We run storage clusters in air-cooled data halls, and rack space is what limits us. We need a 1U single-socket rack server filled with flash drives that our staff can service from the aisles.

1. **Rack.** It fits one unit (44.45 mm) of an EIA-310 19-inch rack: 450 mm between the posts, holes 465.1 mm apart. It reaches at most 900 mm behind the posts' front face, handles included, and 40 mm ahead of it, because of the door.
2. **Rails.** Our rail kit takes headed studs, neck 5 mm and head 8 mm, at mid-height, 40, 250, 470 and 700 mm behind the posts' face on each side. The server must lock in the rack and release by hand.
3. **Drives.** At least 16 E3.S drives (76 x 112.75 x 7.5 mm, 25 W each); more are welcome. Each is swapped from the front while running, with one hand, no tools and at most 40 N.
4. **Computing.** One 6,096-land processor with twelve memory channels, 210 W, kept below 95 °C. At least 1.2 TB of memory from our stock of 64 GB DDR5 modules.
5. **Connections.** At the rear, one small OCP 3.0 network card, a management network port and room for at least two low-profile PCIe x16 cards. At the front, a power button and ports for a service trolley's USB and display leads.
6. **Power.** Two 230 V feeds. It runs on if either feed or its supply fails, and a failed supply is swapped from the rear without tools.
7. **Air.** It runs without pause, with inlet air of 10 to 35 °C, front to rear. The exhaust is at most 25 K warmer than the inlet.
8. **Fans.** One technician replaces a fan without tools, with the server drawn forward.
9. **Mass.** At most 25 kg fully fitted, as two people lift it.
10. **Volume and cost.** 20,000 a year. This is a mid-priced professional product: cost matters, but after density and uptime.

---

### What one rack unit allows

Height decides nearly everything. I take 42.8 mm of the 44.45 mm, so that neighbours don't rub. The floor and cover take 1 mm each. The drive cage has its own floor and roof, also 1 mm each, so 38.8 mm is left for drives.

| Drive layout | Drives | Result |
|---|---|---|
| On edge | – | 76 mm tall: doesn't fit |
| Flat, five columns of three | 15 | Misses 16 |
| Flat, four columns of four | 16 | Meets the minimum, but leaves a column's width unused |
| Flat, five columns of five | 25 | Pitch 7.76 mm leaves 0.26 mm between drives: no air |
| **Flat, five columns of four** | **20** | Pitch 9.7 mm leaves 2.2 mm for air |

Six columns would need 6 x 76 = 456 mm, more than the rack's opening. Five columns at 81.2 mm take 406 of the 432 mm inside. Vent strips fill the rest.

### Heat, and where the fans go

The load is 20 x 25 W for drives, 210 W for the processor, 24 x 5 W for memory, 8 x 18 W for fans and about 75 W for the rest: 1,050 W. For a 20 K rise the air needed is 1,050 / (1.15 x 1,005 x 20) = 45 l/s.

Fans at the rear would take the place of the cards and ports. I put them between the cage and the main board, where they pull through the drives and push through the processor's sink. A 40 mm frame is the largest standard size that stands upright here. Eight fans, in four modules of two, span the width, and bulkheads close the gaps beside them. The free area round the drives is about 37 cm², so the air moves at about 12 m/s there. That is a dynamic pressure of about 90 Pa, against fans rated at 1,300 Pa with no flow. The losses at the shields, backplane, memory and sink come on top, and their sum has still to be set against the fans' curve. The backplane has a 40 x 26 mm window in each column.

### Plugging in a drive with one hand

The drive's card edge has 56 contacts. At about 1 N each, it takes 56 N to seat, which is too much for a straight push with a 40 N limit. Each carrier therefore has a front lever that turns on a pin near its right end.

- **In:** a claw beside the pivot enters a slot in the divider and draws the drive home over about the last 5 mm. The arms are 47.8 and 7.6 mm, so the hand gives 56 x 7.6 / 47.8 = 9 N.
- **Out:** a heel on the lever pushes on the divider's front edge. At 55 degrees it has backed the drive out by about 5.5 mm, and the lever becomes the handle.
- **Held:** a sliding catch overlaps the lever's tip by 1.3 mm and travels 2 mm. A coil spring returns it.

The lever is only 3.8 mm thick and carries claw, heel and lamp holes, so it is die-cast zinc. The carrier's frame is a folded steel strip that runs between guides lanced from the dividers and, in the outer rows, on ribs in the cage's floor and roof.

### Processor and memory under a low roof

Twelve 64 GB modules give 768 GB, short of 1.2 TB. Two on each channel give 24 modules and 1.5 TB. Upright, their tops are 39.65 mm above the server's underside, just under the air shroud's roof at 39.9 mm. They stand in two banks of twelve, at 7.6 mm pitch, beside the processor.

The sink between them has a copper base, four flattened heat pipes and 60 copper fins of 0.25 mm. Six sprung shoulder screws press it down. At about 0.15 N for each land, 6,096 lands need 900 N, or 150 N for each spring. A 2.5 mm steel backplate takes that load, so the board bends far less.

### Rear wall and power

One supply must carry everything: 1,050 W, or 88 A at 12 V. I choose two 1,500 W CRPS supplies, one at each side. About 281 mm stays free between their bay walls, enough for three card slots at 90 mm pitch above the network card and ports. Cards lie flat on risers, and each riser drops in from above with its card.

### Opening it without tools

A screwed lid fails the fan requirement. The main cover has eight studs in slots of the tray's walls that rise at 30 degrees. A lever in the cover bears on a strike on the floor and holds the studs at the foot of their slots. Lift the lever, and the cover leaves up and back. The fan modules then lift out. The short front cover stays screwed on.

The ears carry the controls, the ports and a sprung latch each, which is to hook onto a catch point of the rail. A shipping screw sits under each latch.

### Materials and processes at 20,000 a year

| Pieces | Material | Process, and what it asks |
|---|---|---|
| Tray, main cover | Galvanised steel, 1 mm | Compound die, then folding; holes clear of bends |
| Dividers, walls, brackets, strike | Galvanised steel, 1 to 1.5 mm | Progressive die; pilots and a carrier strip |
| Carrier frames (400,000) | Galvanised steel, 1.5 mm | Progressive die with coined countersinks |
| Drive levers, bezels, ears, latches | Zinc, painted | Die casting; draft, side cores |
| Catches | Acetal | Moulding; slides on zinc without grease |
| Panels, keys, fan holders, shroud | PC-ABS V0 | Moulding; even walls, draft |
| Regulator guards | LCP | Moulding; 1 mm walls, draft, slots open to the top |
| Light pipes | Clear PC | Moulding, parted along the rods |
| Sink base; fins | Copper | Blanked and milled; stamped and zipped |
| Card guides, regulator sinks | Aluminium 6063 | Extruded and sawn |
| Finger shields | Stainless spring strip, 0.1 mm | Progressive die |

The sheet work is about 0.95 m², or 7.5 kg at 1 mm. At 1.5 mm it would gain nearly 4 kg, and folds already stiffen the large pieces.

Bought: drives, supplies, fans, processor, memory, sockets, connectors, heat pipes, screws, pins and clinch hardware.

### Order of assembly

1. Clinch standoffs, guide pins and rail studs into the tray. Weld in the bay walls, bulkheads, strike and rear wall.
2. Weld the cage, rivet it in, and slide in the tag.
3. Screw on the backplane, the built-up ears and the front cover.
4. Fit the main board with its processor and regulator guards, then sink, memory, shroud, network card and risers.
5. Add fan modules, supplies and carriers, and close the cover.

### Check against the brief

| Need | Verdict |
|---|---|
| 1. Rack | Met: 42.8 of 44.45 mm high, 442 of 450 mm over the stud heads, 786 of 900 mm behind the posts with handles, 29 of 40 mm ahead |
| 2. Rails | Studs met: neck 5 mm, head 8 mm, at the places given; locking missed so far: the two hand latches need a catch point on the rail, whose place and shape are still to be agreed and which the model doesn't have |
| 3. Drives | Met for number (20) and tools; hand force about 9 N, to be tested; swapping while running isn't shown, as the backplane's hot-plug control has to be worked out |
| 4. Computing | Memory met, 1.5 TB; processor temperature to be tested |
| 5. Connections | Met at the rear: OCP card, RJ45 port, three PCIe slots for two. In front: power button, USB and Mini DisplayPort, which the trolley's lead must suit (to be asked) |
| 6. Power | Met on rating, 1,050 of 1,500 W; changeover to be tested. Swap met: press the leaf latch, pull the handle |
| 7. Air | To be tested, also with a fan stopped: 25 K needs 36 l/s, and I aim for 45 |
| 8. Fans | No tools: lever, cover, lift. Open until the buyer confirms that the rails travel at least 790 mm, to bring the whole cover out from under the front of a server above, as it moves up and back to come off; if they don't, the cover must be split behind the fans |
| 9. Mass | About 18 kg by adding up; to be weighed |
| 10. Volume and cost | Processes suit 20,000 a year; not costed |

The first is a trade-off I accept; the others stay open:

- Each column of four drives has one eight-lane cable, so a full column gives each drive two lanes of its possible four.
- The 1,050 W leaves out the PCIe cards. One supply has 450 W in hand for them, but their heat raises the exhaust temperature: three at 75 W make 1,275 W, and 25 K then needs 44 l/s, before the supplies' losses. More air or a limit on the cards must be settled.
- With the cover off, the fans draw from above instead of through the drives, and with a fan module out, air runs back through the gap. The time this allows must be worked out; if a swap takes longer, the front cover must reach back to the fans.
- The regulator behind the processor's sink sits in its warm exhaust. I expect about 120 °C there, and it must be measured early, with its guard on; above the module's limit, it needs a larger sink. Its bare metal, like that of its twin just behind the fans, would burn a technician who touches it during a fan swap, so a guard of LCP, which stands the heat, covers each. The guard's roof is 2 mm above the regulator's fins, its ends have 3.5 mm slots for the air, and two screws from under the board hold it. How warm the guards themselves become is to be measured too.

design.py (build123d, millimetres) builds the pieces and their assembly, and ends with product, the parts list, where each made piece names the folder of its shop programs. Its other words: bodies: what moves as one, the first standing still; joins: how the copies of a body hold; joints: a tree, each at 0 in the pose drawn; stops: copies that meet at the end of a range; followers: pushed along until they touch; springs: their two ends; cables: drawn only; order: each copy with the way it comes from, and how far; show: about six seconds of the product at work; hosted: borne by the machine named in part_of; pushed: stays until it is moved on; part_of: the larger machine; limbs: a latch, tab or flap that bends as part of its piece; yearly: how many are made in a year; spec: the ratings, loads, sizes and flows of such a product; tools: tool points with their payload. Part 1 of 3:

FILE: design.py
"""1U single-socket rack server with twenty E3.S bays. y = 0 is the face of the rack's posts."""
from math import cos, radians, sin, tan

from build123d import *


# Chassis
WIDTH, HEIGHT, BODY = 482, 42.8, 434  # EIA-310 1U; the body passes 450 between the posts
MID = HEIGHT / 2
T, BEND = 1, 1.2  # sheet, inside bend radius
WALL, WALL_TOP = BODY / 2, 41  # outside of the tray's walls
INSIDE, CEILING = WALL - T, HEIGHT - T
MOUTH, REAR = -25, 750.6  # front and rear edge of the tray
DRAFT = 1

# Drive cage
COLUMNS, ROWS, COLUMN_PITCH, ROW_PITCH, CAGE_X = 5, 4, 81.2, 9.7, -4
DIVIDERS = [CAGE_X + (i - COLUMNS / 2) * COLUMN_PITCH for i in range(COLUMNS + 1)]
BAY_X = [x + COLUMN_PITCH / 2 for x in DIVIDERS[:-1]]
BAY_Z = [MID + (k - (ROWS - 1) / 2) * ROW_PITCH for k in range(ROWS)]
CAGE_HALF = ROWS * ROW_PITCH / 2  # from the middle to floor and roof
CAGE_END, CAGE_FLANGE = 135, 13
RIB_Y, RIB_L, RIB_W, RIB_H = 48, 96, 7, 1  # the dividers stand on these ribs, which guide the outer rows
TABS, TAB_L = (14, 48, 82), 10  # the dividers' tabs through the ribs
GUIDE_L, GUIDE_W, GUIDE_H = 20, 1.8, 2.5  # lanced bridges between the rows
GUIDES = [(2 + 24 * i, k * ROW_PITCH, (-1) ** i) for i in range(4) for k in (-1, 0, 1)]  # y, z, side
FIX_Z = 11  # rivets and screws in the walls, above and below the middle
RIVET_Y, RIVET_D, EAR_SCREW_Y, CAGE_FIX_Y = -20.5, 2, 11, (60, 112)
COLLAR_H = 1.1  # tapped M3 collars
VENT_HOLE, VENT_PITCH, VENT_T = 3.8, 5.5, 0.8
LEFT_VENT, RIGHT_VENT = (-210.8, -16.5), (206.4, MOUTH + 1.5)  # x, y
VENT_PEGS, PEG_D, PEG_H = (4.6, 8.4), 2, 0.45  # half-sheared pegs shut the painted vent in
TAG_X, TAG_W, TAG_L, TAG_LIP, TAG_OUT = 165, 30, 76, (138.6, 215.2), 35
TAG_STRAPS, TAG_STRAP_L, TAG_STRAP_W = (-8, 8), TAG_W + 4.6, 4

# Drive carrier, from the middle of its face
FACE = MOUTH - 1
DRIVE_W, DRIVE_L, DRIVE_H = 76, 112.75, 7.5  # EDSFF E3.S
DRIVE_Y, DRIVE_SCREWS = 17, (29, 101)
CARD_X, CARD_W, CARD_L, CARD_T = 24, 19.9, 8, 1.57  # SFF-TA-1002 1C card edge
SOCKET_H, SOCKET_DEEP = 8.95, 6.5
BACKPLANE_Y, BOARD_T = FACE + DRIVE_Y + DRIVE_L + SOCKET_H - SOCKET_DEEP, 2.4
BACKPLANE_SCREW = 6.5  # beside each divider
BACKPLANE_WINDOW = (-10, 40, 26)  # x in the bay, width, height
FRAME_T, FRAME_Y, FRAME_END, SHIELD_T = 1.5, 14, 111, 0.1
FRAME_X = DRIVE_W / 2 + 0.15 + FRAME_T  # outside of its legs
BEZEL_W, BEZEL_BACK = 79.6, FRAME_Y - SHIELD_T
STUD_X, STUD_D, STUD_HEAD = 26.5, 2.5, (4, 0.8)  # spun over
FINGERS, FINGER_PITCH, FINGER_W = 7, 7.5, 3
LEVER_X, LEVER_H, LEVER_T, LEVER_OPEN = (-14.3, 37), 6.8, 3.8, 55
PIVOT, PIN_D, PIN_L, FORK = (33.5, 6.3), 2, 8, 2.25
CLAW, CLAW_T, CLAW_H, CLAW_SLOT = (7.6, -1.4), 1, 4.2, (4.5, 10)  # tip from the pivot, its thickness and height, slot in the divider
HEEL, HEEL_H, HEEL_NOTCH, COIL_Z = 5.9, 2.4, 1, 0.6  # the heel bears in a notch of the divider's front edge
LAMPS, LAMP_D, PIPE_D = (3, 11), 1.7, 2.4
CATCH_X, CATCH_T, CATCH_TRAVEL, CATCH_GRIP = (-31, -16.6), 1.6, 2, 1.3
CATCH_PIN, BLADE_X, SPRING_SEAT = (-23.2, 6.2), (-25.4, -19), -30.4
CATCH_SPRING = (0.3, 2.8, BLADE_X[0] - SPRING_SEAT)  # wire, outside, fitted length
LEVER_SPRING = (0.3, 2.35, 7, 0.35, 2.5)  # wire, coil radius, leg, pitch, coils
DRIVE_OUT = 135

# Ears, as on the right
EAR_FRONT, EAR_PLATE, EAR_RIM, EAR_WALL = -28, 2, 1.9, 1.4
EAR_TAIL = 18
RACK_X = 465.1 / 2  # EIA-310 hole, in the middle of the U
PANEL_X, PANEL_H, PANEL_T, PORT_X = 228.3, 38.2, 1.5, 222.6
PANEL_BOARD_Y, PANEL_BOARD_T = -17, 1
BOSS_X, LEFT_BOSS_Z, RIGHT_BOSS_Z, TOWER = PORT_X + 0.4, 19.2, 26.7, -PANEL_BOARD_Y - PANEL_BOARD_T
USB_A_Z, DISPLAY_Z, USB_C_Z, POWER_Z, ID_Z = 28.2, 12.7, 19.9, 34.7, 7.8
USB_A, DISPLAY, USB_C = (5.7, 13.1), (5.2, 8.2), (3.2, 8.9)  # shells of USB-A, Mini DisplayPort and USB-C
POWER_KEY, ID_KEY, KEY_T, KEY_TRAVEL = (8.6, 11.4), (5.6, 6.2), PANEL_T + 0.3, 0.25
LIGHT_BAR = (215.6, 218)
FLAP_X, FLAP_PIVOT, FLAP_R, FLAP_FOOT, FLAP_OPEN = (228.6, 239.3), (-24, 33.8), 5, 2.9, 70
FLAP_LUG, FLAP_CHEEK, FLAP_BACK, HOOK_L, COIL_X = (229, 231.6), 238.9, 1.3, 21.5, 232.1
FLAP_SPRING = (0.5, 2.6, 9, 0.55, 4.5)  # wire, coil radius, leg, pitch, coils
GROMMET_Y, GROMMET = -9, (7, 10, 14, 2)  # in the tray's walls: bore, hole, flange and its thickness

# Covers and their latch
SEAM, SKIRT_Z, SKIRT_Y = 124, 28, 22
RAMP, COVER_PIN_Z, COVER_PINS, COVER_OUT = 30, 35.5, (165, 290, 420, 545), 240  # the cover leaves up and back
COVER_PIN, COVER_SLOT = (3, 6, 3.5), 3.6  # diameter, length, hole
LATCH_PIVOT, LATCH_W, LATCH_L, LATCH_OPEN, LATCH_BEND = (190, 36), 22, 40, 70, 7
WELL_Y, WELL_Z, STRIKE_T, STRIKE_W, STRIKE_Y = (137, 199), 27, 1.5, 15, (-35, 30)
RAIL_STUDS = (40, 250, 470, 700)
KNURL = 0.05  # knurls are drawn smooth at their mean height; their crests bite 0.12

# Fans
FAN, FAN_L, FAN_HOLES, FAN_BORE, FAN_X, LEAD_X = 40, 56, 32, 37, 21.3, 2.4  # 40 mm frame, holes 32 apart
FAN_Y, FAN_PLATE, MODULE_PITCH, PLUG_Y, PLUG_Z, PLUG = 225, 2, 94, 69, 17, (9, 5)
MODULES = [(k - 1.5) * MODULE_PITCH for k in range(4)]
FAN_GUIDES, GUIDE_PIN = [(-46.6, 22), (46.6, 46)], (4, 16, 4.5)  # off centre, so that a module turned round lands on its socket
BULKHEAD_X, BULKHEAD_W = 201.5, 26
CABLE_D, SEAL_SLOT, SEAL_T = 4.5, 3, 3  # the slots squeeze the foam round the cables
CABLE_WAYS = [(x, CEILING - k * CABLE_D) for x in (-4.5, 4.5) for k in (2.5, 1.5, 0.5)]

# Main board and what stands on it
BOARD_Z, BOARD_TOP = 4, 4 + BOARD_T
BOARD_OUTLINE = [(-214.5, 287), (214.5, 287), (214.5, 563), (136, 563), (136, 747), (-20, 747), (-20, 632), (-136, 632), (-136, 563), (-214.5, 563)]
BOARD_SCREWS = [(s * x, y) for s in (-1, 1) for x, y in ((205, 297), (94, 297), (205, 525), (100, 505))] + [(-85, 605), (8, 605), (-12, 715), (124, 715)]
CPU_Y, CPU, CPU_LID, CPU_TOP = 410, (72, 75.4), (62, 66), BOARD_TOP + 8  # 6096-land package
PLATE_T, FILM_T, POST_H = 2.5, 0.25, 10
PLATE_Z = BOARD_Z - FILM_T - PLATE_T
POST_TOP = PLATE_Z + POST_H
SINK, SINK_T, SINK_CORNER, SINK_HOLE, SHOULDER = (104, 118), 6, 4, 4.3, 22
SINK_SCREWS = [(x, y) for x in (-47, 47) for y in (-50, 0, 50)]
FRAME_SCREWS, FORCE_FRAME, BACKPLATE = [(0, -64), (0, 64)], (76, 140, 1.5), (108, 142)
PIPES, PIPE = (-21, -7, 7, 21), (8, 3)
FINS, FIN_T, FIN_PITCH, FIN_H, FIN_LOCKS = 60, 0.25, 1.4, 19.4, [(-50, -35), (35, 50)]
SINK_SPRING = (1.6, 9, POST_TOP + SHOULDER - CPU_TOP - SINK_T)  # wire, outside, fitted length
REGULATOR, REGULATOR_Y = (31.6, 20, 5), (CPU_Y - 82, CPU_Y + 82)
GUARD_Y, GUARD_H, GUARD_SCREW = (-13, 11.5), 16, 20.2  # from the regulator's middle; the end toward the processor clears the force frame
GUARD_SCREWS = [(s * GUARD_SCREW, y) for y in REGULATOR_Y for s in (-1, 1)]
DIMM, DIMM_SEAT, DIMM_SOCKET = (1.27, 133.35, 31.25), 2, (6.2, 142, 5.5)  # DDR5 RDIMM
DIMMS = [s * (60 + 7.6 * k) for s in (-1, 1) for k in range(12)]
SHROUD_X, SHROUD_Y, SHROUD_T, SHROUD_TOP, SHROUD_LIP = 151, (332, 488), 1.7, CEILING - 0.2, 22
SHROUD_PEGS = [(s * (SHROUD_X + 0.4), CPU_Y + 30 * s) for s in (-1, 1)]
PLUGS_Y, POWER_X, PANEL_PLUG_X, DATA_X = 372, 196, 208, (-182, -171, 160, 171, 182)
DATA_PLUG, POWER_PLUG, PANEL_PLUG = (7.5, 25, 14), (10, 22, 14), (5, 9, 4.5)
BACKPLANE_DATA, BACKPLANE_POWER, PANEL_PLUG_Z = 14, 35.5, (31, 12)  # x in the bay; z on the left and right board
CELL_AT, INTRUSION_AT = (105, 665), (180, 505)

# Rear
PSU, PSU_CARD, PSU_CARD_Z, PSU_HANDLE = (73.5, 185, 40), (62, 11), 8.5, 35.5  # CRPS
PSU_X, PSU_Z, PSU_OUT = INSIDE - 0.4 - PSU[0] / 2, T + 0.1, 200
BAY_WALL = PSU_X - PSU[0] / 2 - 0.4
PSU_LEAF, PSU_BARB, PSU_BEND = 45, (-14, -8), 2.8
PSU_WINDOW = (PSU_BARB[0] - 1, PSU_BARB[1] + 0.7)
PSU_SOCKET = (68, 2 * (PSU_Z + PSU_CARD_Z - BOARD_TOP), 18)
NIC_X, NIC, NIC_SCREW = -75, (76, 115), (44.5, 12)  # OCP NIC 3.0, small
NIC_Z, NIC_GUIDE, NIC_FIX = BOARD_Z + BOARD_T / 2, (650, 734), 6.5
NIC_POSTS = [(NIC_X + s * (NIC[0] / 2 + NIC_FIX), y) for s in (-1, 1) for y in (NIC_GUIDE[0] + 10, NIC_GUIDE[1] - 10)]
LAN, USB_X, VGA_X = (10, 16, 13.5), (34, 53), 86  # RJ45: x, width, height
RISERS, RISER_Z, RISER_SOCKET = (-126, -36, 54), (18.5, 40), (7.5, 89, 11)  # PCIe x16
PCIE_KEY, RISER_FOOT = 30, BOARD_TOP + RISER_SOCKET[2] - 7.5
PCIE_FACE = 59.05  # PCIe CEM: from a card's key to the outer face of its bracket
SLOT_Y, SLOT_Z = REAR - T - PCIE_FACE - PCIE_KEY, 23.5
SLOT_MOUTH, SLOT_TAB = (5, 69.5), (2, 21.2)  # PCIe CEM low-profile bracket: opening, x from the riser; width and foot of the slit for its tab
RISER_Y = SLOT_Y - 85
RISER_SCREWS = [(RISER_Y + y, 32) for y in (-48, 135)]
BLANK_X, BLANK_Z, BLANK, BLANK_SCREWS, BLANK_SCREW_Z = 32.5, 31, (89, 21, 0.8), 41, 38  # x from the riser
BLANK_VENT, BLANK_VENT_PITCH, REAR_VENT, REAR_VENT_PITCH = 5, 6.2, 4, 5.5
REAR_VENTS = [(-125.8, 12.5, 4, 3), (-12, 12.5, 5, 3), (44.5, 17.7, 9, 1), (119.5, 12.5, 6, 3)]  # x, z, columns, rows

# Places that follow from these
BAYS = [(x, FACE, z) for x in BAY_X for z in BAY_Z[::-1]]
RIVETS = [(RIVET_Y, MID + FIX_Z)] + [(y, MID - FIX_Z) for y in (RIVET_Y, *CAGE_FIX_Y)]
EAR_SCREWS = [(EAR_SCREW_Y, MID - FIX_Z), (EAR_SCREW_Y, MID + FIX_Z)]
COVER_SCREWS = [(y, MID + FIX_Z) for y in CAGE_FIX_Y]
GUIDE_PINS = [(m + x, FAN_Y + y) for m in MODULES for x, y in FAN_GUIDES]
FANS = [(m + s * FAN_X, FAN_Y + FAN_PLATE, MID) for m in MODULES for s in (-1, 1)]
FAN_PINS = [(s * FAN_X + a * FAN_HOLES / 2, MID + b * FAN_HOLES / 2) for s in (-1, 1) for a in (-1, 1) for b in (-1, 1)]

CUT = Mode.SUBTRACT
UP = (Align.CENTER, Align.CENTER, Align.MIN)
DOWN = (Align.CENTER, Align.CENTER, Align.MAX)
BOTH = (-1, 1)


def level(z):
    """Plan at height z, facing up."""
    return Plane.XY.offset(z)


def front(y):
    """Elevation (x, z) at depth y, facing the front."""
    return Plane.XZ.offset(-y)


def side(x):
    """Elevation (y, z) at x, facing right."""
    return Plane.YZ.offset(x)


def span(size, middle=0):
    return middle - size / 2, middle + size / 2


def block(x, y, z, mode=Mode.ADD):
    """A box between the limits x, y and z."""
    with Locations((sum(x) / 2, sum(y) / 2, sum(z) / 2)):
        Box(abs(x[1] - x[0]), abs(y[1] - y[0]), abs(z[1] - z[0]), mode=mode)


def pads(plane, places, size, depth, r=0, taper=0, mode=Mode.ADD):
    """Extrudes a circle (size: its diameter) or a rectangle (size: its sides) at each place."""
    with BuildSketch(plane) as sketch:
        with Locations(*places):
            if not isinstance(size, tuple):
                Circle(size / 2)
            elif r:
                RectangleRounded(*size, r)
            else:
                Rectangle(*size)
    extrude(sketch.sketch, amount=depth, dir=plane.z_dir, taper=taper, mode=mode)


def pad(plane, u, v, depth, r=0, taper=0, mode=Mode.ADD):
    """Extrudes the rectangle between the limits u and v."""
    pads(plane, [(sum(u) / 2, sum(v) / 2)], (abs(u[1] - u[0]), abs(v[1] - v[0])), depth, r, taper, mode)


def prism(plane, points, depth, taper=0, both=False, mode=Mode.ADD):
    """Extrudes a polygon; a point's third number rounds that corner."""
    with BuildSketch(plane) as sketch:
        with BuildLine():
            Polyline(*[p[:2] for p in points], close=True)
        make_face()
        for corner in (p for p in points if len(p) == 3):
            fillet(sketch.vertices().sort_by_distance(corner[:2])[0], corner[2])
    extrude(sketch.sketch, amount=depth, dir=plane.z_dir, taper=taper, both=both, mode=mode)


def bent(plane, points, depth, t=T, r=BEND):
    """Extrudes bent sheet; the points are the corners of its middle line."""
    line = [Vector(p) for p in points]
    normals = [(b - a).normalized().rotate(Axis.Z, 90) for a, b in zip(line, line[1:])]
    outline = []
    for s in BOTH:
        face = []
        for p, a, b in zip(line, normals[:1] + normals, normals + normals[-1:]):
            corner = p + (a + b) * (s * t / 2 / (1 + a.dot(b)))
            radius = () if a is b else (r if s * a.cross(b).Z > 0 else r + t,)
            face.append((corner.X, corner.Y, *radius))
        outline += face[::s]
    prism(plane, outline, depth)


def bridge(plane, length, width, height):
    """A strap lanced out of the sheet under the plane, with ramps of 45 degrees."""
    across = Plane(plane.origin, plane.x_dir, -plane.y_dir)
    for drop, mode in ((0, Mode.ADD), (T, CUT)):
        a, b = length / 2, length / 2 - height
        prism(across, [(-a, -drop), (a, -drop), (b, height - drop), (-b, height - drop)], width / 2, both=True, mode=mode)


def collars(plane, places):
    """Drawn collars, tapped M3, on the sheet under the plane."""
    pads(plane, places, 3 + T, COLLAR_H)
    pads(plane.offset(-T), places, 3, T + COLLAR_H, mode=CUT)


def turned(profile):
    """A round piece about z from its half section (radius, z)."""
    with BuildPart() as piece:
        with BuildSketch(Plane.XZ):
            with BuildLine():
                Polyline(*profile, close=True)
            make_face()
        revolve(axis=Axis.Z)
    return piece.part


def mirrored(piece):
    return piece.mirror(Plane.YZ)


# ---- Drive cage

def cage_plate(tag):
    """Floor of the cage, about the server's middle height; the roof is its mirror image."""
    top = -CAGE_HALF
    x, z, lip = INSIDE - T / 2, top - T / 2, top - T + CAGE_FLANGE
    with BuildPart() as plate:
        bent(front(CAGE_END), [(-x, lip), (-x, z), (x, z), (x, lip)], CAGE_END - MOUTH)
        for drop, mode in ((0, Mode.ADD), (T, CUT)):
            pads(level(top - drop), [(x, RIB_Y) for x in DIVIDERS], (RIB_W + 2 * RIB_H, RIB_L + 2 * RIB_H), RIB_H, 2 + RIB_H, 45, mode)
        pads(level(top), [(x, y) for x in DIVIDERS for y in TABS], (T + 0.2, TAB_L + 0.2), RIB_H, mode=CUT)
        pads(level(top), [(LEFT_VENT[0], LEFT_VENT[1] + y) for y in VENT_PEGS], PEG_D + 0.1, -T, mode=CUT)
        rivets, screws = ([RIVET_Y, *CAGE_FIX_Y], [EAR_SCREW_Y]) if tag else ([RIVET_Y], [EAR_SCREW_Y, *CAGE_FIX_Y])
        pads(side(-WALL), [(y, -FIX_Z) for y in rivets], RIVET_D + 0.1, BODY, mode=CUT)
        for s in BOTH:
            collars(Plane((s * (INSIDE - T), 0, -FIX_Z), (0, 1, 0), (-s, 0, 0)), [(y, 0) for y in screws])
        if tag:
            block(span(TAG_STRAP_L + 1, TAG_X), (MOUTH, MOUTH + TAG_L + 1), (top - T, top), CUT)
    return plate.part


def make_cage_floor():
    return cage_plate(tag=True)


def make_cage_roof():
    return cage_plate(tag=False).mirror(Plane.XY)


def make_divider():
    edge, ramp = CAGE_HALF - RIB_H, RIB_Y - RIB_L / 2 - RIB_H - 1
    half = [(MOUTH, CAGE_HALF), (ramp - RIB_H, CAGE_HALF), (ramp, edge)]
    for a, b in (span(TAB_L, y) for y in TABS):
        half += [(a, edge), (a, edge + 1.6), (b, edge + 1.6), (b, edge)]
    half += [(BACKPLANE_Y, edge)]
    with BuildPart() as divider:
        bent(level(-MID), [(0, MOUTH), (0, BACKPLANE_Y - T / 2), (BACKPLANE_SCREW + 4.5, BACKPLANE_Y - T / 2)], HEIGHT)
        prism(side(0), half + [(y, -z) for y, z in half[::-1]], 20, both=True, mode=Mode.INTERSECT)
        pads(side(-T), [(FACE + sum(CLAW_SLOT) / 2, z - MID) for z in BAY_Z], (CLAW_SLOT[1] - CLAW_SLOT[0], CLAW_H + 1), 2 * T, mode=CUT)
        pads(side(-T), [(MOUTH, z - MID) for z in BAY_Z], (2 * HEEL_NOTCH, HEEL_H + 1), 2 * T, mode=CUT)
        for y, z, s in GUIDES:
            bridge(Plane((s * T / 2, y, z), (0, 1, 0), (s, 0, 0)), GUIDE_L, GUIDE_W, GUIDE_H)
        collars(front(BACKPLANE_Y - T), [(BACKPLANE_SCREW, 0)])
    return divider.part


def vent(width, columns):
    z = CAGE_HALF - VENT_T / 2
    with BuildPart() as strip:
        bent(side(-width / 2), [(11, -z), (VENT_T / 2, -z), (VENT_T / 2, z), (11, z)], width, VENT_T, 1)
        pads(front(VENT_T), GridLocations(VENT_PITCH, VENT_PITCH, columns, 6).local_locations, (VENT_HOLE, VENT_HOLE), VENT_T, 0.7, mode=CUT)
    return strip.part


def make_left_vent():
    with BuildPart() as strip:
        add(vent(6.4, 1))
        for s in BOTH:
            pads(level(s * CAGE_HALF), [(0, y) for y in VENT_PEGS], PEG_D, s * PEG_H)
            pads(level(s * (CAGE_HALF - VENT_T)), [(0, y) for y in VENT_PEGS], PEG_D, s * PEG_H, mode=CUT)
    return strip.part


def make_right_vent():
    return vent(13.8, 2)


def make_tag():
    stop, w = TAG_STRAPS[1] + TAG_STRAP_W / 2 + TAG_OUT, TAG_W / 2
    half = [(w, MOUTH - 0.5), (w, stop), (w + 1.8, stop), (w - 1, MOUTH + TAG_L)]
    with BuildPart() as tag:
        prism(level(T), [(-x, y) for x, y in half[::-1]] + half, 0.9)
        prism(level(T), [(-w + 3, MOUTH + TAG_L), (-w + 3, stop - 22, 2), (w - 3, stop - 22, 2), (w - 3, MOUTH + TAG_L)], 0.9, mode=CUT)  # frees two barbed legs
        pad(level(T), (TAG_LIP[0] - TAG_X, TAG_LIP[1] - TAG_X), (MOUTH - 1.4, MOUTH), 1.7, 0.5)
    return tag.part

# ---- Drive carrier

def make_carrier_frame():
    x, y, z = FRAME_X - FRAME_T / 2, FRAME_Y + FRAME_T / 2, DRIVE_H / 2
    with BuildPart() as frame:
        bent(level(-z), [(-x, FRAME_END), (-x, y), (x, y), (x, FRAME_END)], DRIVE_H, FRAME_T, 1.8)
        for s in BOTH:  # lead-in
            prism(side(0), [(FRAME_END - 4, s * z), (FRAME_END, s * z), (FRAME_END, s * (z - 1.5))], DRIVE_W, both=True, mode=CUT)
        pads(front(FRAME_Y + FRAME_T), [(x, 0) for x in (-STUD_X, *LAMPS, STUD_X)], STUD_D + 0.1, FRAME_T, mode=CUT)
        with Locations(*[Plane((s * FRAME_X, y, 0), z_dir=(s, 0, 0)) for s in BOTH for y in DRIVE_SCREWS]):
            CounterSinkHole(1.2, 2.25, FRAME_T, 90)
    return frame.part

def make_shield():
    y, crest = FRAME_Y - SHIELD_T / 2, (ROW_PITCH - SHIELD_T) / 2
    finger = [(y - 7.5, crest - 0.6), (y - 5, crest), (y, crest - 0.4)]
    with BuildPart() as shield:
        bent(side(-STUD_X - 4), [(y, -z) for y, z in finger] + finger[::-1], 2 * STUD_X + 8, SHIELD_T, 0.8)
        with BuildSketch(front(FRAME_Y)):
            Rectangle(2 * STUD_X + 8, 6.4)
            with GridLocations(FINGER_PITCH, 0, FINGERS, 1):
                Rectangle(FINGER_W, 2 * ROW_PITCH)
            with Locations(*[(x, 0) for x in (-STUD_X, *LAMPS, STUD_X)]):
                Circle(STUD_D / 2 + 0.05, mode=CUT)
        extrude(amount=FRAME_Y, mode=Mode.INTERSECT)
    return shield.part


def bezel_corings(mode=Mode.ADD):  # from behind
    for x, depth in (((-38.4, -31.8), 9), ((-33, -29.2), 7), ((0.5, 13.5), BEZEL_BACK - LEVER_T - 1.55)):
        pad(front(BEZEL_BACK), x, (-FORK, FORK), depth, taper=0.5, mode=mode)


def make_bezel(staked=True):
    w, nose, seat = BEZEL_W / 2, CATCH_T + 0.2, LEVER_T + 0.05
    lug, step = PIVOT[1] - seat, CATCH_X[1] - CATCH_GRIP - 0.4
    turn, clear = radians(LEVER_OPEN), radians(LEVER_OPEN + 4)
    corner, floor = PIVOT[0] + lug * tan(clear / 2), BEZEL_BACK - 1.5
    stop = PIVOT[1] + CLAW[0] * sin(turn) + (CLAW[1] + CLAW_T) * cos(turn)  # the open lever's claw lies flat on this floor
    leg = PIVOT[1] + LEVER_SPRING[1] + LEVER_SPRING[0] / 2
    with BuildPart() as bezel:
        pad(front(BEZEL_BACK), (-w, w), span(DRIVE_H), BEZEL_BACK, taper=0.5)
        prism(level(0), [(-w, BEZEL_BACK), (-w, nose + 1.8), (-36.5, nose + 0.5), (-34.5, nose), (step, nose), (step, seat), (corner, seat, lug),
                         (corner + 4.5 / tan(clear), seat + 4.5), (w, seat + 4.5), (w, BEZEL_BACK)], DRIVE_H, both=True, mode=Mode.INTERSECT)
        # pockets for the catch, its spring, the lever's knuckle and its spring
        for x, half, depth in (((SPRING_SEAT, BLADE_X[1]), 1.6, 5.2), ((BLADE_X[0] - CATCH_TRAVEL - 0.4, BLADE_X[1] + 0.4), 1.7, floor), ((-17, -1), FORK, floor),
                               ((15, 23), FORK, floor), ((24.5, 30), FORK + 0.1, leg), ((27.8, w + 1), FORK + 0.1, stop)):
            pad(front(0), x, (-half, half), -depth, taper=0.5, mode=CUT)
        bezel_corings(CUT)
        pads(front(seat + 2), [(x, 0) for x in LAMPS], LAMP_D + 0.1, 2, mode=CUT)
        pads(level(-DRIVE_H), [PIVOT, CATCH_PIN], PIN_D, 2 * DRIVE_H, mode=CUT)
        studs, grip, (head, high) = [(-STUD_X, 0), (STUD_X, 0)], SHIELD_T + FRAME_T, STUD_HEAD
        pads(front(BEZEL_BACK), studs, STUD_D, -grip - (0 if staked else high * (head / STUD_D) ** 2))
        if staked:
            pads(front(BEZEL_BACK + grip), studs, head, -high)
    return bezel.part


def make_lever():
    (x0, x1), (px, py), turn = LEVER_X, PIVOT, radians(LEVER_OPEN)
    tip, step, cx, cy = CATCH_X[1] - CATCH_GRIP, CATCH_T + 0.1, px + CLAW[0], py + CLAW[1]
    root, coil = (px + 3.4, py - 3.6), LEVER_SPRING[1] + LEVER_SPRING[0] / 2 + 0.2
    with BuildPart() as lever:
        # knuckle with the claw that draws the carrier in, and room for the spring
        prism(level(0), [(px - 4.5, root[1]), root, (cx - 2.1, cy), (cx, cy), (cx, cy + CLAW_T), (cx - 2 * cos(turn), cy + CLAW_T + 2 * sin(turn)),
                         (px + 1.4, py + 2.6, 2), (px - 1.8, py + 2.4, 2)], CLAW_H / 2, both=True)
        pad(level(COIL_Z - 0.2), (x0, px + coil), span(2 * coil, py), CLAW_H, coil - 0.1, mode=CUT)
        pads(level(0), [PIVOT], 3.8, CLAW_H / 2)
        prism(level(0), [(x0, -0.1), (x1, -0.1, 2.4), (x1, LEVER_T), (tip + 1.4, LEVER_T), (tip, LEVER_T - 1.4), (tip, step), (x0, step)], LEVER_H / 2, DRAFT, both=True)
        # the heel levers the carrier out, and starts the lever shut as the carrier goes in
        prism(level(0), [(x1 - 2.4, 0), (px + HEEL, 0), (px + HEEL, 0.3), root, (x1 - 2.4, root[1])], HEEL_H / 2, both=True)
        block((x0 - 1, x1), (-1, 0), span(DRIVE_H), CUT)
        pads(level(-LEVER_H), [PIVOT], PIN_D + 0.15, 2 * LEVER_H, mode=CUT)
        pads(front(0), [(x, 0) for x in LAMPS], LAMP_D + 0.1, -LEVER_T, taper=2, mode=CUT)
        pad(front(0), (15.8, 31), span(5), -0.2, 0.6, mode=CUT)  # seat of the label
    return lever.part


def catch_slot():  # its ends stop the catch on a pin
    with BuildSketch() as slot:
        with Locations((CATCH_PIN[0] + CATCH_TRAVEL / 2, CATCH_PIN[1])):
            SlotOverall(PIN_D + CATCH_TRAVEL + 0.05, PIN_D + 0.2)
    return slot.sketch


def make_catch():
    x0, x1 = CATCH_X
    with BuildPart() as catch:
        prism(level(0), [(x0 + 0.3, 0), (x1 - 0.6, 0), (x1, 0.6), (x1, CATCH_T), (x0, CATCH_T), (x0, 0.3)], LEVER_H / 2, both=True)
        for x in (-29.3, -27.3, -25.3):  # chevron grip
            prism(front(0), [(x, 0), (x + 1.8, 2.8), (x + 2.8, 2.8), (x + 1, 0), (x + 2.8, -2.8), (x + 1.8, -2.8)], 0.4)
        pad(front(CATCH_T), BLADE_X, span(2.8), -7.2, taper=0.5)
        extrude(catch_slot(), amount=2, both=True, mode=CUT)
    return catch.part


def make_light_pipe():
    places, shoulder = [(x, 0) for x in LAMPS], LEVER_T + 1.6
    with BuildPart() as pipe:
        pads(front(shoulder), places, PIPE_D, shoulder - DRIVE_Y + 0.3)
        pads(front(shoulder), places, LAMP_D - 0.1, 1.4)
        block(LAMPS, (BEZEL_BACK - 1.6, BEZEL_BACK - 0.05), span(1.4))
    return pipe.part


def torsion_spring(wire, radius, leg, pitch, coils):
    """Coils about z, drawn as a ring; both legs point to -x."""
    rise = coils * pitch
    with BuildPart() as spring:
        with BuildSketch(Plane.XZ):
            with Locations((radius, rise / 2)):
                Rectangle(wire, rise + wire)
        revolve(axis=Axis.Z)
        pads(side(0), [(-radius, 0), (radius, rise)], wire - 0.01, -leg)
    return spring.part


def coil_spring(wire, outer, fitted):
    return turned([(outer / 2 - wire, 0), (outer / 2, 0), (outer / 2, fitted), (outer / 2 - wire, fitted)])


def make_lever_spring():
    return torsion_spring(*LEVER_SPRING)


def make_catch_spring():
    return coil_spring(*CATCH_SPRING)


def make_drive():
    end = DRIVE_Y + DRIVE_L
    with BuildPart() as drive:
        pad(level(-DRIVE_H / 2), span(DRIVE_W), (DRIVE_Y, end - CARD_L), DRIVE_H, 1)
        block(span(CARD_W, CARD_X), (end - CARD_L, end), span(CARD_T))
        chamfer(drive.faces().sort_by(Axis.Y)[-1].edges(), 0.5)
        for s in BOTH:
            pads(side(s * DRIVE_W / 2), [(y, 0) for y in DRIVE_SCREWS], 2, -s * 3.5, mode=CUT)
    return drive.part


def edge_socket(size, slot, deep, funnel=0.9):
    """A card-edge socket standing on z = 0, with a funnel round its slot."""
    with BuildPart() as socket:
        Box(*size, align=UP)
        pads(level(size[2]), [(0, 0)], slot, -deep, mode=CUT)
        pads(level(size[2]), [(0, 0)], (slot[0] + 2 * funnel, slot[1] + 2 * funnel), -funnel, taper=45, mode=CUT)
    return socket.part


def make_drive_socket():
    return edge_socket((23.9, 6, SOCKET_H), (CARD_W + 0.2, CARD_T + 0.2), SOCKET_DEEP)


def make_backplane():
    """Lies as it is made: x across, y up, the sockets on top."""
    x, width, height = BACKPLANE_WINDOW
    with BuildPart() as board:
        pad(level(0), (DIVIDERS[0], DIVIDERS[-1] + BACKPLANE_SCREW + 4.5), span(2 * CAGE_HALF - 0.6), BOARD_T, 1)
        pads(level(0), [(bay + x, 0) for bay in BAY_X], (width, height), BOARD_T, 2, mode=CUT)
        pads(level(0), [(x + BACKPLANE_SCREW, 0) for x in DIVIDERS], 3.2, BOARD_T, mode=CUT)
    return board.part


# ---- Ears

def tower_coring(boss_z, mode=Mode.ADD):  # sinks the panel's screw
    pads(front(0), [(BOSS_X, boss_z)], 4.9, TOWER - 1.5, taper=DRAFT, mode=mode)


def ear(boss_z, drilled=True):
    (py, pz), outer, deep, turn = FLAP_PIVOT, WIDTH / 2, -EAR_FRONT, radians(FLAP_OPEN)
    with BuildPart() as frame:
        pad(front(0), (WALL - 1, outer + 1), (0, HEIGHT), deep, taper=0.5)
        block((WALL, outer), (EAR_FRONT, 0), (0, HEIGHT), Mode.INTERSECT)
        pad(front(EAR_FRONT), (WALL - 2, outer - EAR_WALL), (EAR_RIM, HEIGHT - EAR_RIM), EAR_PLATE - deep, 1, DRAFT, CUT)
        prism(front(EAR_FRONT), [(outer, 2.5), (outer - 0.7, 6), (outer - 0.7, 20), (outer, 25)], -deep, mode=CUT)  # relief for a finger
        pad(front(0), (WALL, WALL + 2.4), (3, HEIGHT - 3), -EAR_TAIL, taper=0.5)  # tail along the wall
        block((WALL, WALL + 1), (0, EAR_TAIL), (3.2, HEIGHT - 3.2))
        pads(side(WALL), [(EAR_SCREW_Y, MID + s * FIX_Z) for s in BOTH], 3.4, 3, mode=CUT)
        # tower and ledges for the panel's board; lug, spring seat and both stops for the latch; window for the rail's strike
        pads(front(-1), [(BOSS_X, boss_z)], 7, TOWER - 1, taper=DRAFT)
        pads(front(-1), [(PORT_X, MID + s * (MID - 2.35)) for s in BOTH], (9, 2.7), TOWER - 1, taper=DRAFT)
        tower_coring(boss_z, CUT)
        pads(front(0), [(BOSS_X, boss_z)], 2.4, TOWER, mode=CUT)
        pad(front(-1), (FLAP_LUG[0] - 0.4, FLAP_LUG[1] + 0.4), span(5.6, pz), -py + 1.4, taper=DRAFT)
        chamfer(frame.edges().filter_by(Axis.X).filter_by(lambda e: abs(e.center().Z - pz) < 3).group_by(Axis.Y)[0], 1.3)
        seat = pz - FLAP_SPRING[1] - FLAP_SPRING[0] / 2 + 0.25
        x0, x1, x2 = FLAP_LUG[0] - 0.2, FLAP_LUG[1] + 0.2, COIL_X + 1.1
        prism(front(-1), [(x0, seat - 2), (x2, seat - 2), (x2, seat), (x1, seat), (x1, pz), (x0, pz)], -py - 6, DRAFT)
        pad(front(-1), (231, 236), (1, 4.6), FLAP_BACK - py - 1, taper=DRAFT)
        shelf = pz - HOOK_L * sin(turn) - (py + 1 + HOOK_L * cos(turn)) * tan(radians(DRAFT))
        pad(front(-1), (236.6, outer - 0.9), (shelf - 2.6, shelf), 18, taper=DRAFT)
        if drilled:
            pads(side(FLAP_LUG[0] - 1), [FLAP_PIVOT], PIN_D, 15, mode=CUT)
        pad(front(0), (234.8, FLAP_CHEEK), (31.5, 39.8), EAR_PLATE, 0.5, -DRAFT, CUT)
        pads(front(0), [(RACK_X, MID)], 5.5, EAR_PLATE, mode=CUT)
    return frame.part


def make_right_ear():
    return ear(RIGHT_BOSS_Z)


def make_left_ear():
    return mirrored(ear(LEFT_BOSS_Z))


def make_right_latch():
    """The flap, about its pivot."""
    (x0, x1), r, foot = FLAP_X, FLAP_R, FLAP_FOOT - FLAP_PIVOT[1]
    wire, coil, leg, pitch, coils = FLAP_SPRING
    with BuildPart() as latch:
        with BuildSketch(side(FLAP_CHEEK)) as flap:
            with BuildLine():
                top = CenterArc((0, 0), r, 117, 63)
                under = CenterArc((0, 0), r - 1.4, 117, 63)
                Line(top @ 0, under @ 0)
                Polyline((-r, 0), (-3.5, -4.1), (-3.5, foot), (-FLAP_BACK, foot), (-FLAP_BACK, -4.3), (1.4 - r, 0))
            make_face()
        extrude(amount=x0 - FLAP_CHEEK, taper=0.5)
        extrude(flap.sketch, amount=x1 - FLAP_CHEEK)
        # cheek with its undercut hook, hub, and the spring's shoulder and peg
        prism(side(FLAP_CHEEK), [(-2.5, -12), (3, -3), (HOOK_L - 1, -2), (HOOK_L, 0), (18.5, 3.6), (16.5, 3.6), (17, 1.6), (11, 2), (9, 5), (6, 5), (3, 3.2), (-1.4, 4), (-4.2, 0.5), (-2.5, -4)], -1.6)
        pads(side(FLAP_CHEEK), [(0, 0)], 4.3, FLAP_LUG[1] + 0.4 - FLAP_CHEEK, taper=DRAFT)
        pads(side(FLAP_CHEEK), [(0, 0)], 7.6, COIL_X + coils * pitch + wire - FLAP_CHEEK, taper=DRAFT)
        pads(side(FLAP_CHEEK), [(leg - 1.5, coil + wire / 2 + 0.9)], 1.8, COIL_X + coils * pitch - wire - FLAP_CHEEK)
        pads(side(x0), [(0, 0)], PIN_D + 0.2, x1 - x0, mode=CUT)
    return latch.part


def make_left_latch():
    return mirrored(make_right_latch())


def make_right_latch_spring():
    return torsion_spring(*FLAP_SPRING).mirror(Plane.XZ)


def make_left_latch_spring():
    return make_right_latch_spring().mirror(Plane.XY)


def panel_room(inner, mode=Mode.ADD):
    pad(front(PANEL_BOARD_Y), (inner - 1, PANEL_X - 1.1), (MID - PANEL_H / 2 + 1.1, HEIGHT), PANEL_BOARD_Y - EAR_FRONT - PANEL_T, taper=0.5, mode=mode)


def panel(inner, boss_z):
    """Shell of a control panel, open toward the chassis and under the ear's rim."""
    deep = PANEL_BOARD_Y - EAR_FRONT
    with BuildPart() as shell:
        pad(front(PANEL_BOARD_Y), (inner, PANEL_X), span(PANEL_H, MID), deep, taper=0.5)
        panel_room(inner, CUT)
        pads(front(EAR_FRONT + 1), [(BOSS_X, boss_z)], 4.2, 1 - deep, taper=0.5)
        pads(front(PANEL_BOARD_Y), [(BOSS_X, boss_z)], 1.8, deep - PANEL_T, mode=CUT)
    return shell.part


def make_left_panel():
    with BuildPart() as shell:
        add(mirrored(panel(WALL, LEFT_BOSS_Z)))
        for (w, h), z in ((USB_A, USB_A_Z), (DISPLAY, DISPLAY_Z)):
            pads(front(EAR_FRONT), [(-PORT_X + 0.4, z)], (w + 0.2, h + 0.2), -PANEL_T, 0.5, mode=CUT)
    return shell.part


def make_right_panel():
    with BuildPart() as shell:
        add(panel(LIGHT_BAR[1], RIGHT_BOSS_Z))
        block((WALL, PORT_X + POWER_KEY[0] / 2 + 0.25), (EAR_FRONT, EAR_FRONT + PANEL_T), (POWER_Z - POWER_KEY[1] / 2 - 0.2, HEIGHT), CUT)
        pads(front(EAR_FRONT), [(PORT_X, ID_Z)], (ID_KEY[0] + 0.4, ID_KEY[1] + 0.4), -PANEL_T, 1.2, mode=CUT)
        pads(front(EAR_FRONT), [(PORT_X, USB_C_Z)], (4.2, 10), -0.4, 2, mode=CUT)
        pads(front(EAR_FRONT), [(PORT_X, USB_C_Z)], (USB_C[0] + 0.2, USB_C[1] + 0.2), -PANEL_T, 1.6, mode=CUT)
        pads(front(EAR_FRONT), [(219.3, USB_C_Z)], (0.8, 5.3), -0.3, 0.3, mode=CUT)
    return shell.part


def make_light_bar():
    with BuildPart() as bar:
        block(LIGHT_BAR, (EAR_FRONT, MOUTH - 0.2), span(PANEL_H, MID))
        chamfer(bar.faces().sort_by(Axis.Y)[0].edges().filter_by(Axis.Z), 0.3)
        block((WALL + 0.1, WALL + 1.8), (EAR_FRONT + PANEL_T + 0.1, PANEL_BOARD_Y), (13, 25))  # leg, shut in behind the panel
        block((WALL, WALL + 2), (PANEL_BOARD_Y - 1.2, PANEL_BOARD_Y), (14.5, 23.5), CUT)
    return bar.part


def key_bore(mode=Mode.ADD):
    with BuildSketch(level(-PANEL_T)) as bore:
        Circle(1.85)
        with PolarLocations(2.7, 3, 90):
            Circle(1, mode=CUT)
    extrude(bore.sketch, amount=-2.5, mode=mode)


def key(size, r):
    """A button cap; its face lies on z = 0."""
    with BuildPart() as cap:
        pads(level(0), [(0, 0)], size, -KEY_T, r)
        # two lugs keep it behind the panel, and three crush ribs grip the switch's stem
        pads(level(-KEY_T), [(s * (size[0] / 2 - 0.9), -size[1] / 2) for s in BOTH], (1.6, 2), -1)
        pads(level(-KEY_T), [(0, 0)], 5.6, -2.2)
        key_bore(CUT)
    return cap.part


def make_power_button():
    return key(POWER_KEY, 0.3)


def make_id_button():
    return key(ID_KEY, 1)


def panel_board(boss_z):
    with BuildPart() as board:
        pads(level(0), [(0, 0)], (10.6, PANEL_H - 0.4), PANEL_BOARD_T, 0.5)
        pads(level(0), [boss_z], 2.4, PANEL_BOARD_T, mode=CUT)
    return board.part


def make_left_board():
    return panel_board((-0.4, LEFT_BOSS_Z - MID))


def make_right_board():
    return panel_board((0.4, RIGHT_BOSS_Z - MID))


def port(size, length, r, tongue, offset=0):
    """A receptacle standing on z = 0: steel shell and contact tongue."""
    with BuildPart() as shell:
        pads(level(0), [(0, 0)], size, length, r)
        pads(level(length), [(0, 0)], (size[0] - 0.6, size[1] - 0.6), -min(8.5, length - 2), r - 0.3, mode=CUT)
        pads(level(1), [(offset, 0)], tongue, length - 1.6)
    return shell.part


def make_usb_a():
    return port(USB_A, 10.6, 0.5, (1.8, 11.1), 1.2)


def make_display_port():
    return port(DISPLAY, 10.6, 0.5, (1.6, 5.6), 0.5)


def make_usb_c():
    return port(USB_C, 11, 1.5, (0.7, 6.7))


def make_switch():
    with BuildPart() as body:
        Box(6, 6, 3.5, align=UP)
        block(span(5.2), span(8.4), (0, 0.3))
        pads(level(3.5), [(0, 0)], 3.7, -1.3, mode=CUT)
    return body.part


def make_switch_plunger():
    return turned([(0, 2.7), (1.75, 2.7), (1.75, 9.5), (0, 9.5)])


# ---- Standard parts

def screw(d, length, head, high):
    with BuildPart() as piece:
        add(turned([(0, -length), (0.4 * d, -length), (d / 2, 0.12 * d - length), (d / 2, 0), (head / 2, 0), (head / 2, 0.4 * high), (0.3 * head, high), (0, high)]))
        with BuildSketch(level(high)):
            RegularPolygon(0.38 * d, 6)
        extrude(amount=-0.6 * high, mode=CUT)
    return piece.part


def make_drive_screw():
    return turned([(0, -4), (0.8, -4), (1, -3.8), (1, -1.24), (2.24, 0), (0, 0)])


def knurled_pin(d, length, start, end):
    r = d / 2
    return turned([(0, 0), (0.8 * r, 0), (r, 0.2 * r), (r, start), (r + KNURL, start), (r + KNURL, end), (r, end), (r, length - 0.2 * r), (0.8 * r, length), (0, length)])


def make_rivet():
    r, grip = RIVET_D / 2, 2 * T
    return turned([(0, 1.2 * r), (1.2 * r, 0.8 * r), (1.75 * r, 0), (r, 0), (r, -grip), (1.75 * r, -grip), (1.2 * r, -grip - 0.8 * r), (0, -grip - 1.2 * r)])


def make_sink_screw():
    return turned([(0, -6), (1.2, -6), (1.5, -5.7), (1.5, 0), (2, 0), (2, 1.2), (1.6, 1.2), (1.6, 1.85), (2, 1.85), (2, SHOULDER),
                   (4.75, SHOULDER), (4.75, SHOULDER + 3), (1.4, SHOULDER + 3), (1.4, SHOULDER + 1), (0, SHOULDER + 1)])


def make_clip():
    with BuildPart() as clip:
        add(turned([(1.6, 0), (3.5, 0), (3.5, 0.6), (1.6, 0.6)]))
        block((0, 4), span(2.7), (0, 0.6), CUT)
    return clip.part


def standoff(length):
    return turned([(1.5, 0), (2.1, 0), (2.1, length), (1.5, length)])


def make_rail_stud():
    return turned([(0, -T), (2 + KNURL, -T), (2 + KNURL, 0), (2.5, 0), (2.5, 2.5), (4, 2.5), (4, 3.5), (3.5, 4), (0, 4)])


def clinch_pin(d, length, hole):
    return turned([(0, 0), (hole / 2 + KNURL, 0), (hole / 2 + KNURL, T), (d / 2, T), (d / 2, length - d / 2), (0.25 * d, length), (0, length)])


def make_grommet():
    bore, hole, flange, t = GROMMET
    with BuildPart() as grommet:
        for z in (0, -T - t):
            pads(level(z), [(0, 0)], flange, t)
        fillet(grommet.edges().filter_by(GeomType.CIRCLE), 0.4 * t)
        Cylinder(hole / 2, T, align=DOWN)
        Hole(bore / 2)
    return grommet.part


def make_thumb_screw():
    return turned([(0, -5), (1.2, -5), (1.5, -4.7), (1.5, 0), (4, 0), (4, 8), (3.4, 8.6), (0, 8.6)])

# ---- Tray, covers and rear wall

def make_tray():
    x, slope, r = WALL - T / 2, tan(radians(RAMP)), COVER_SLOT / 2
    rise, half = WALL_TOP - COVER_PIN_Z, r / cos(radians(RAMP))
    with BuildPart() as tray:
        bent(front(REAR), [(-x, WALL_TOP), (-x, T / 2), (x, T / 2), (x, WALL_TOP)], REAR - MOUTH)
        walls = side(-WALL)
        pads(walls, RIVETS, RIVET_D + 0.1, BODY, mode=CUT)
        pads(walls, EAR_SCREWS + COVER_SCREWS, 3.4, BODY, mode=CUT)
        pads(walls, [(y, MID) for y in RAIL_STUDS], 4, BODY, mode=CUT)
        pads(walls, [(GROMMET_Y, MID)], GROMMET[1], BODY, mode=CUT)
        pad(walls, [REAR + y for y in PSU_WINDOW], span(11, MID), T, 0.5, mode=CUT)
        for y in COVER_PINS:
            lip = y + (rise - 1.5 - half) / slope
            with BuildSketch(walls):
                with Locations((y, COVER_PIN_Z)):
                    Circle(r)
                with BuildLine():
                    Polyline((y + r * sin(radians(RAMP)), COVER_PIN_Z - r * cos(radians(RAMP))), (y + (rise + half) / slope, WALL_TOP), (lip, WALL_TOP),
                             (lip, WALL_TOP - 1.5), (y - r * sin(radians(RAMP)), COVER_PIN_Z + r * cos(radians(RAMP))), close=True)
                make_face()
            extrude(amount=BODY, mode=CUT)
        pads(level(0), BOARD_SCREWS + NIC_POSTS, 4.2, T, mode=CUT)
        pads(level(0), GUIDE_PINS, GUIDE_PIN[2], T, mode=CUT)
        for y in TAG_STRAPS:
            bridge(Plane((TAG_X, y, T)), TAG_STRAP_L, TAG_STRAP_W, 2)
    return tray.part


def lid(start, end, play):
    x, z = WALL + play + T / 2, HEIGHT - T / 2
    bent(front(end), [(-x, SKIRT_Z), (-x, z), (x, z), (x, SKIRT_Z)], end - start)


def make_front_cover():
    with BuildPart() as cover:
        lid(SKIRT_Y, SEAM, 0)
        block(span(BODY - 4), (MOUTH, SKIRT_Y), (CEILING, HEIGHT))
        block(span(BODY), (MOUTH, SKIRT_Y - 2), (CEILING, HEIGHT))
        pads(side(-WALL - T), COVER_SCREWS, 3.4, BODY + 2 * T, mode=CUT)
    return cover.part


def make_main_cover():
    (y, z), turn = LATCH_PIVOT, radians(LATCH_OPEN)
    stop = (HEIGHT - z - (CEILING - z) * cos(turn)) / sin(turn)  # the open lever leans on this edge
    with BuildPart() as cover:
        lid(SEAM + 0.3, REAR, 0.2)
        pad(level(CEILING), span(LATCH_W + 1), (y - LATCH_L - 0.3, y + stop), T, 0.5, mode=CUT)
        pads(level(CEILING), [(0, y - LATCH_L)], (13, 20), T, 5, mode=CUT)  # room for a finger
        pads(side(-WIDTH / 2), [(y, COVER_PIN_Z) for y in COVER_PINS], COVER_PIN[2], WIDTH, mode=CUT)
    return cover.part


def make_latch_well():
    x, top, low = LATCH_W / 2 + BEND + T / 2, CEILING - T / 2, WELL_Z + T / 2
    with BuildPart() as well:
        bent(front(WELL_Y[1]), [(-x - 12, top), (-x, top), (-x, low), (x, low), (x, top), (x + 12, top)], WELL_Y[1] - WELL_Y[0])
        pads(side(-LATCH_W), [LATCH_PIVOT], 3.3, 2 * LATCH_W, mode=CUT)
        pad(level(WELL_Z), span(STRIKE_W + 2), (LATCH_PIVOT[0] - 10, WELL_Y[1] + 2), T, 1, mode=CUT)
    return well.part


def make_cover_lever():
    """About its pivot: a braced handle, a toe, and a sprung tab whose barb catches under the cover."""
    top, low, tab = HEIGHT - LATCH_PIVOT[1], WELL_Z + T - LATCH_PIVOT[1], -LATCH_L
    with BuildPart() as lever:
        prism(side(0), [(tab + 4.2, top), (-1, top, 3), (3.5, 1.5, 2), (3.5, -2, 2), (1.5, -3.5), (1.5, low + 0.5, 0.8), (-1, low + 0.5, 0.8), (-1.9, -2.8, 1),
                        (-26, top - 2.2, 5), (tab + 5.7, top - 2.2, 1), (tab + 5.7, low, 2.5), (tab, low, 2.5), (tab, top - 5), (tab - 1.3, top - 1.8), (tab - 1.3, top - T - 0.2),
                        (tab, top - T - 0.2), (tab, top), (tab + 1.2, top), (tab + 1.2, low + 1.3, 1.3), (tab + 4.2, low + 1.3, 1.3)], LATCH_W / 2, 0.5, both=True)
        prism(side(0), [(-3.6, top - 2.2, 1), (-17, top - 2.2, 0.5), (-17, 3.3, 0.5), (-3.6, -0.6, 1)], LATCH_W, -0.5, True, CUT)
        for s in BOTH:
            pads(side(0), [(0, 0)], 3, s * LATCH_W, taper=-0.5, mode=CUT)
    return lever.part


def make_strike():
    """A channel on the floor; the lever's toe bears on the front edges of its two horns, at y = 0."""
    x, z, top, (y0, y1) = (STRIKE_W - STRIKE_T) / 2, T + STRIKE_T / 2, LATCH_PIVOT[1] - 4.5, STRIKE_Y
    with BuildPart() as strike:
        bent(front(y1), [(-x, top), (-x, z), (x, z), (x, top)], y1 - y0, STRIKE_T, 1.8)
        prism(side(0), [(y0, 0), (y0, 8), (y0 / 2, 8), (0, 16, 3), (0, top), (4, top), (y1, 8), (y1, 0)], STRIKE_W, both=True, mode=Mode.INTERSECT)
    return strike.part


def make_bay_wall():
    with BuildPart() as wall:
        bent(front(PSU[1] / 2), [(-T / 2, CEILING), (-T / 2, 1.5 * T), (-13, 1.5 * T)], PSU[1])
        for s in BOTH:  # window for the supply's latch; the foot stops short of the rear wall
            pad(side(-T), [s * (PSU[1] / 2 + y) for y in PSU_WINDOW], span(11, MID), T, 0.5, mode=CUT)
            block((-13, 0), (s * (PSU[1] / 2 - 14), s * PSU[1] / 2), (0, 4), CUT)
    return wall.part


def make_rear_wall():
    w, y, inner = BAY_WALL - T, -T / 2, front(-T)
    with BuildPart() as wall:
        bent(side(-w + 3), [(-12, 1.5 * T), (y, 1.5 * T), (y, CEILING)], 2 * w - 6)
        bent(level(5), [(-w + T / 2, -7), (-w + T / 2, y), (w - T / 2, y), (w - T / 2, -7)], HEIGHT - 10)
        block(span(NIC[0] + 1, NIC_X), (-12, 0), (0, 18), CUT)
        face, (slit, foot) = front(0), SLOT_TAB
        for a, b in ([x + dx for dx in SLOT_MOUTH] for x in RISERS):  # a card drops in with its riser; the slit keeps it in its socket
            prism(face, [(a, HEIGHT), (a, SLOT_Z, 1), (b - slit, SLOT_Z, 0.5), (b - slit, foot, 0.5), (b, foot, 0.5), (b, HEIGHT)], T, mode=CUT)
        pads(face, [(x + BLANK_X - BLANK_SCREWS, BLANK_SCREW_Z) for x in RISERS], 3.4, T, mode=CUT)
        collars(inner, [(x + BLANK_X + BLANK_SCREWS, BLANK_SCREW_Z) for x in RISERS] + [(NIC_X + NIC_SCREW[0], NIC_SCREW[1])])
        pads(face, [(LAN[0], BOARD_TOP + LAN[2] / 2)], (LAN[1] - 1.5, LAN[2] - 1), T, 0.5, mode=CUT)
        pads(face, [(x, BOARD_TOP + USB_A[0] / 2) for x in USB_X], (USB_A[1] + 0.6, USB_A[0] + 0.6), T, 0.5, mode=CUT)
        pads(face, [(VGA_X, BOARD_TOP + 6.25)], (30.4, 10), T, 2, mode=CUT)
        with BuildSketch(face):
            for x, z, columns, rows in REAR_VENTS:
                with Locations((x, z)), GridLocations(REAR_VENT_PITCH, REAR_VENT_PITCH, columns, rows):
                    RectangleRounded(REAR_VENT, REAR_VENT, 0.5)
        extrude(amount=T, mode=CUT)
    return wall.part


def make_slot_blank():
    with BuildPart() as blank:
        pads(level(0), [(0, 0)], BLANK[:2], BLANK[2], 1)
        pads(level(0), GridLocations(BLANK_VENT_PITCH, BLANK_VENT_PITCH, 9, 2).local_locations, (BLANK_VENT, BLANK_VENT), BLANK[2], 0.5, mode=CUT)
        pads(level(0), [(s * BLANK_SCREWS, BLANK_Z - BLANK_SCREW_Z) for s in BOTH], 3.4, BLANK[2], mode=CUT)
    return blank.part


def make_bulkhead():
    with BuildPart() as wall:
        bent(side(-BULKHEAD_W / 2), [(-13, 1.5 * T), (T / 2, 1.5 * T), (T / 2, CEILING - 0.3)], BULKHEAD_W)
        pad(front(T), span(17), (CABLE_WAYS[0][1] - CABLE_D, HEIGHT + 2), T, 2, mode=CUT)
    return wall.part


def cable_seal(ways):
    """The cables are pressed into its slots from above, and fill them."""
    inner, outer = -BULKHEAD_W / 2, INSIDE - BULKHEAD_X
    with BuildPart() as foam:
        prism(level(0), [(inner, T), (outer, T, BEND), (outer, CEILING), (inner, CEILING)], SEAL_T)
        pads(level(0), [(x, z + MID - SEAL_SLOT / 2) for x, z in ways], (SEAL_SLOT, HEIGHT), SEAL_T, 1, mode=CUT)
    return foam.part


def make_right_cable_seal():
    return cable_seal(CABLE_WAYS)


def make_left_cable_seal():
    return mirrored(cable_seal(CABLE_WAYS[1:]))
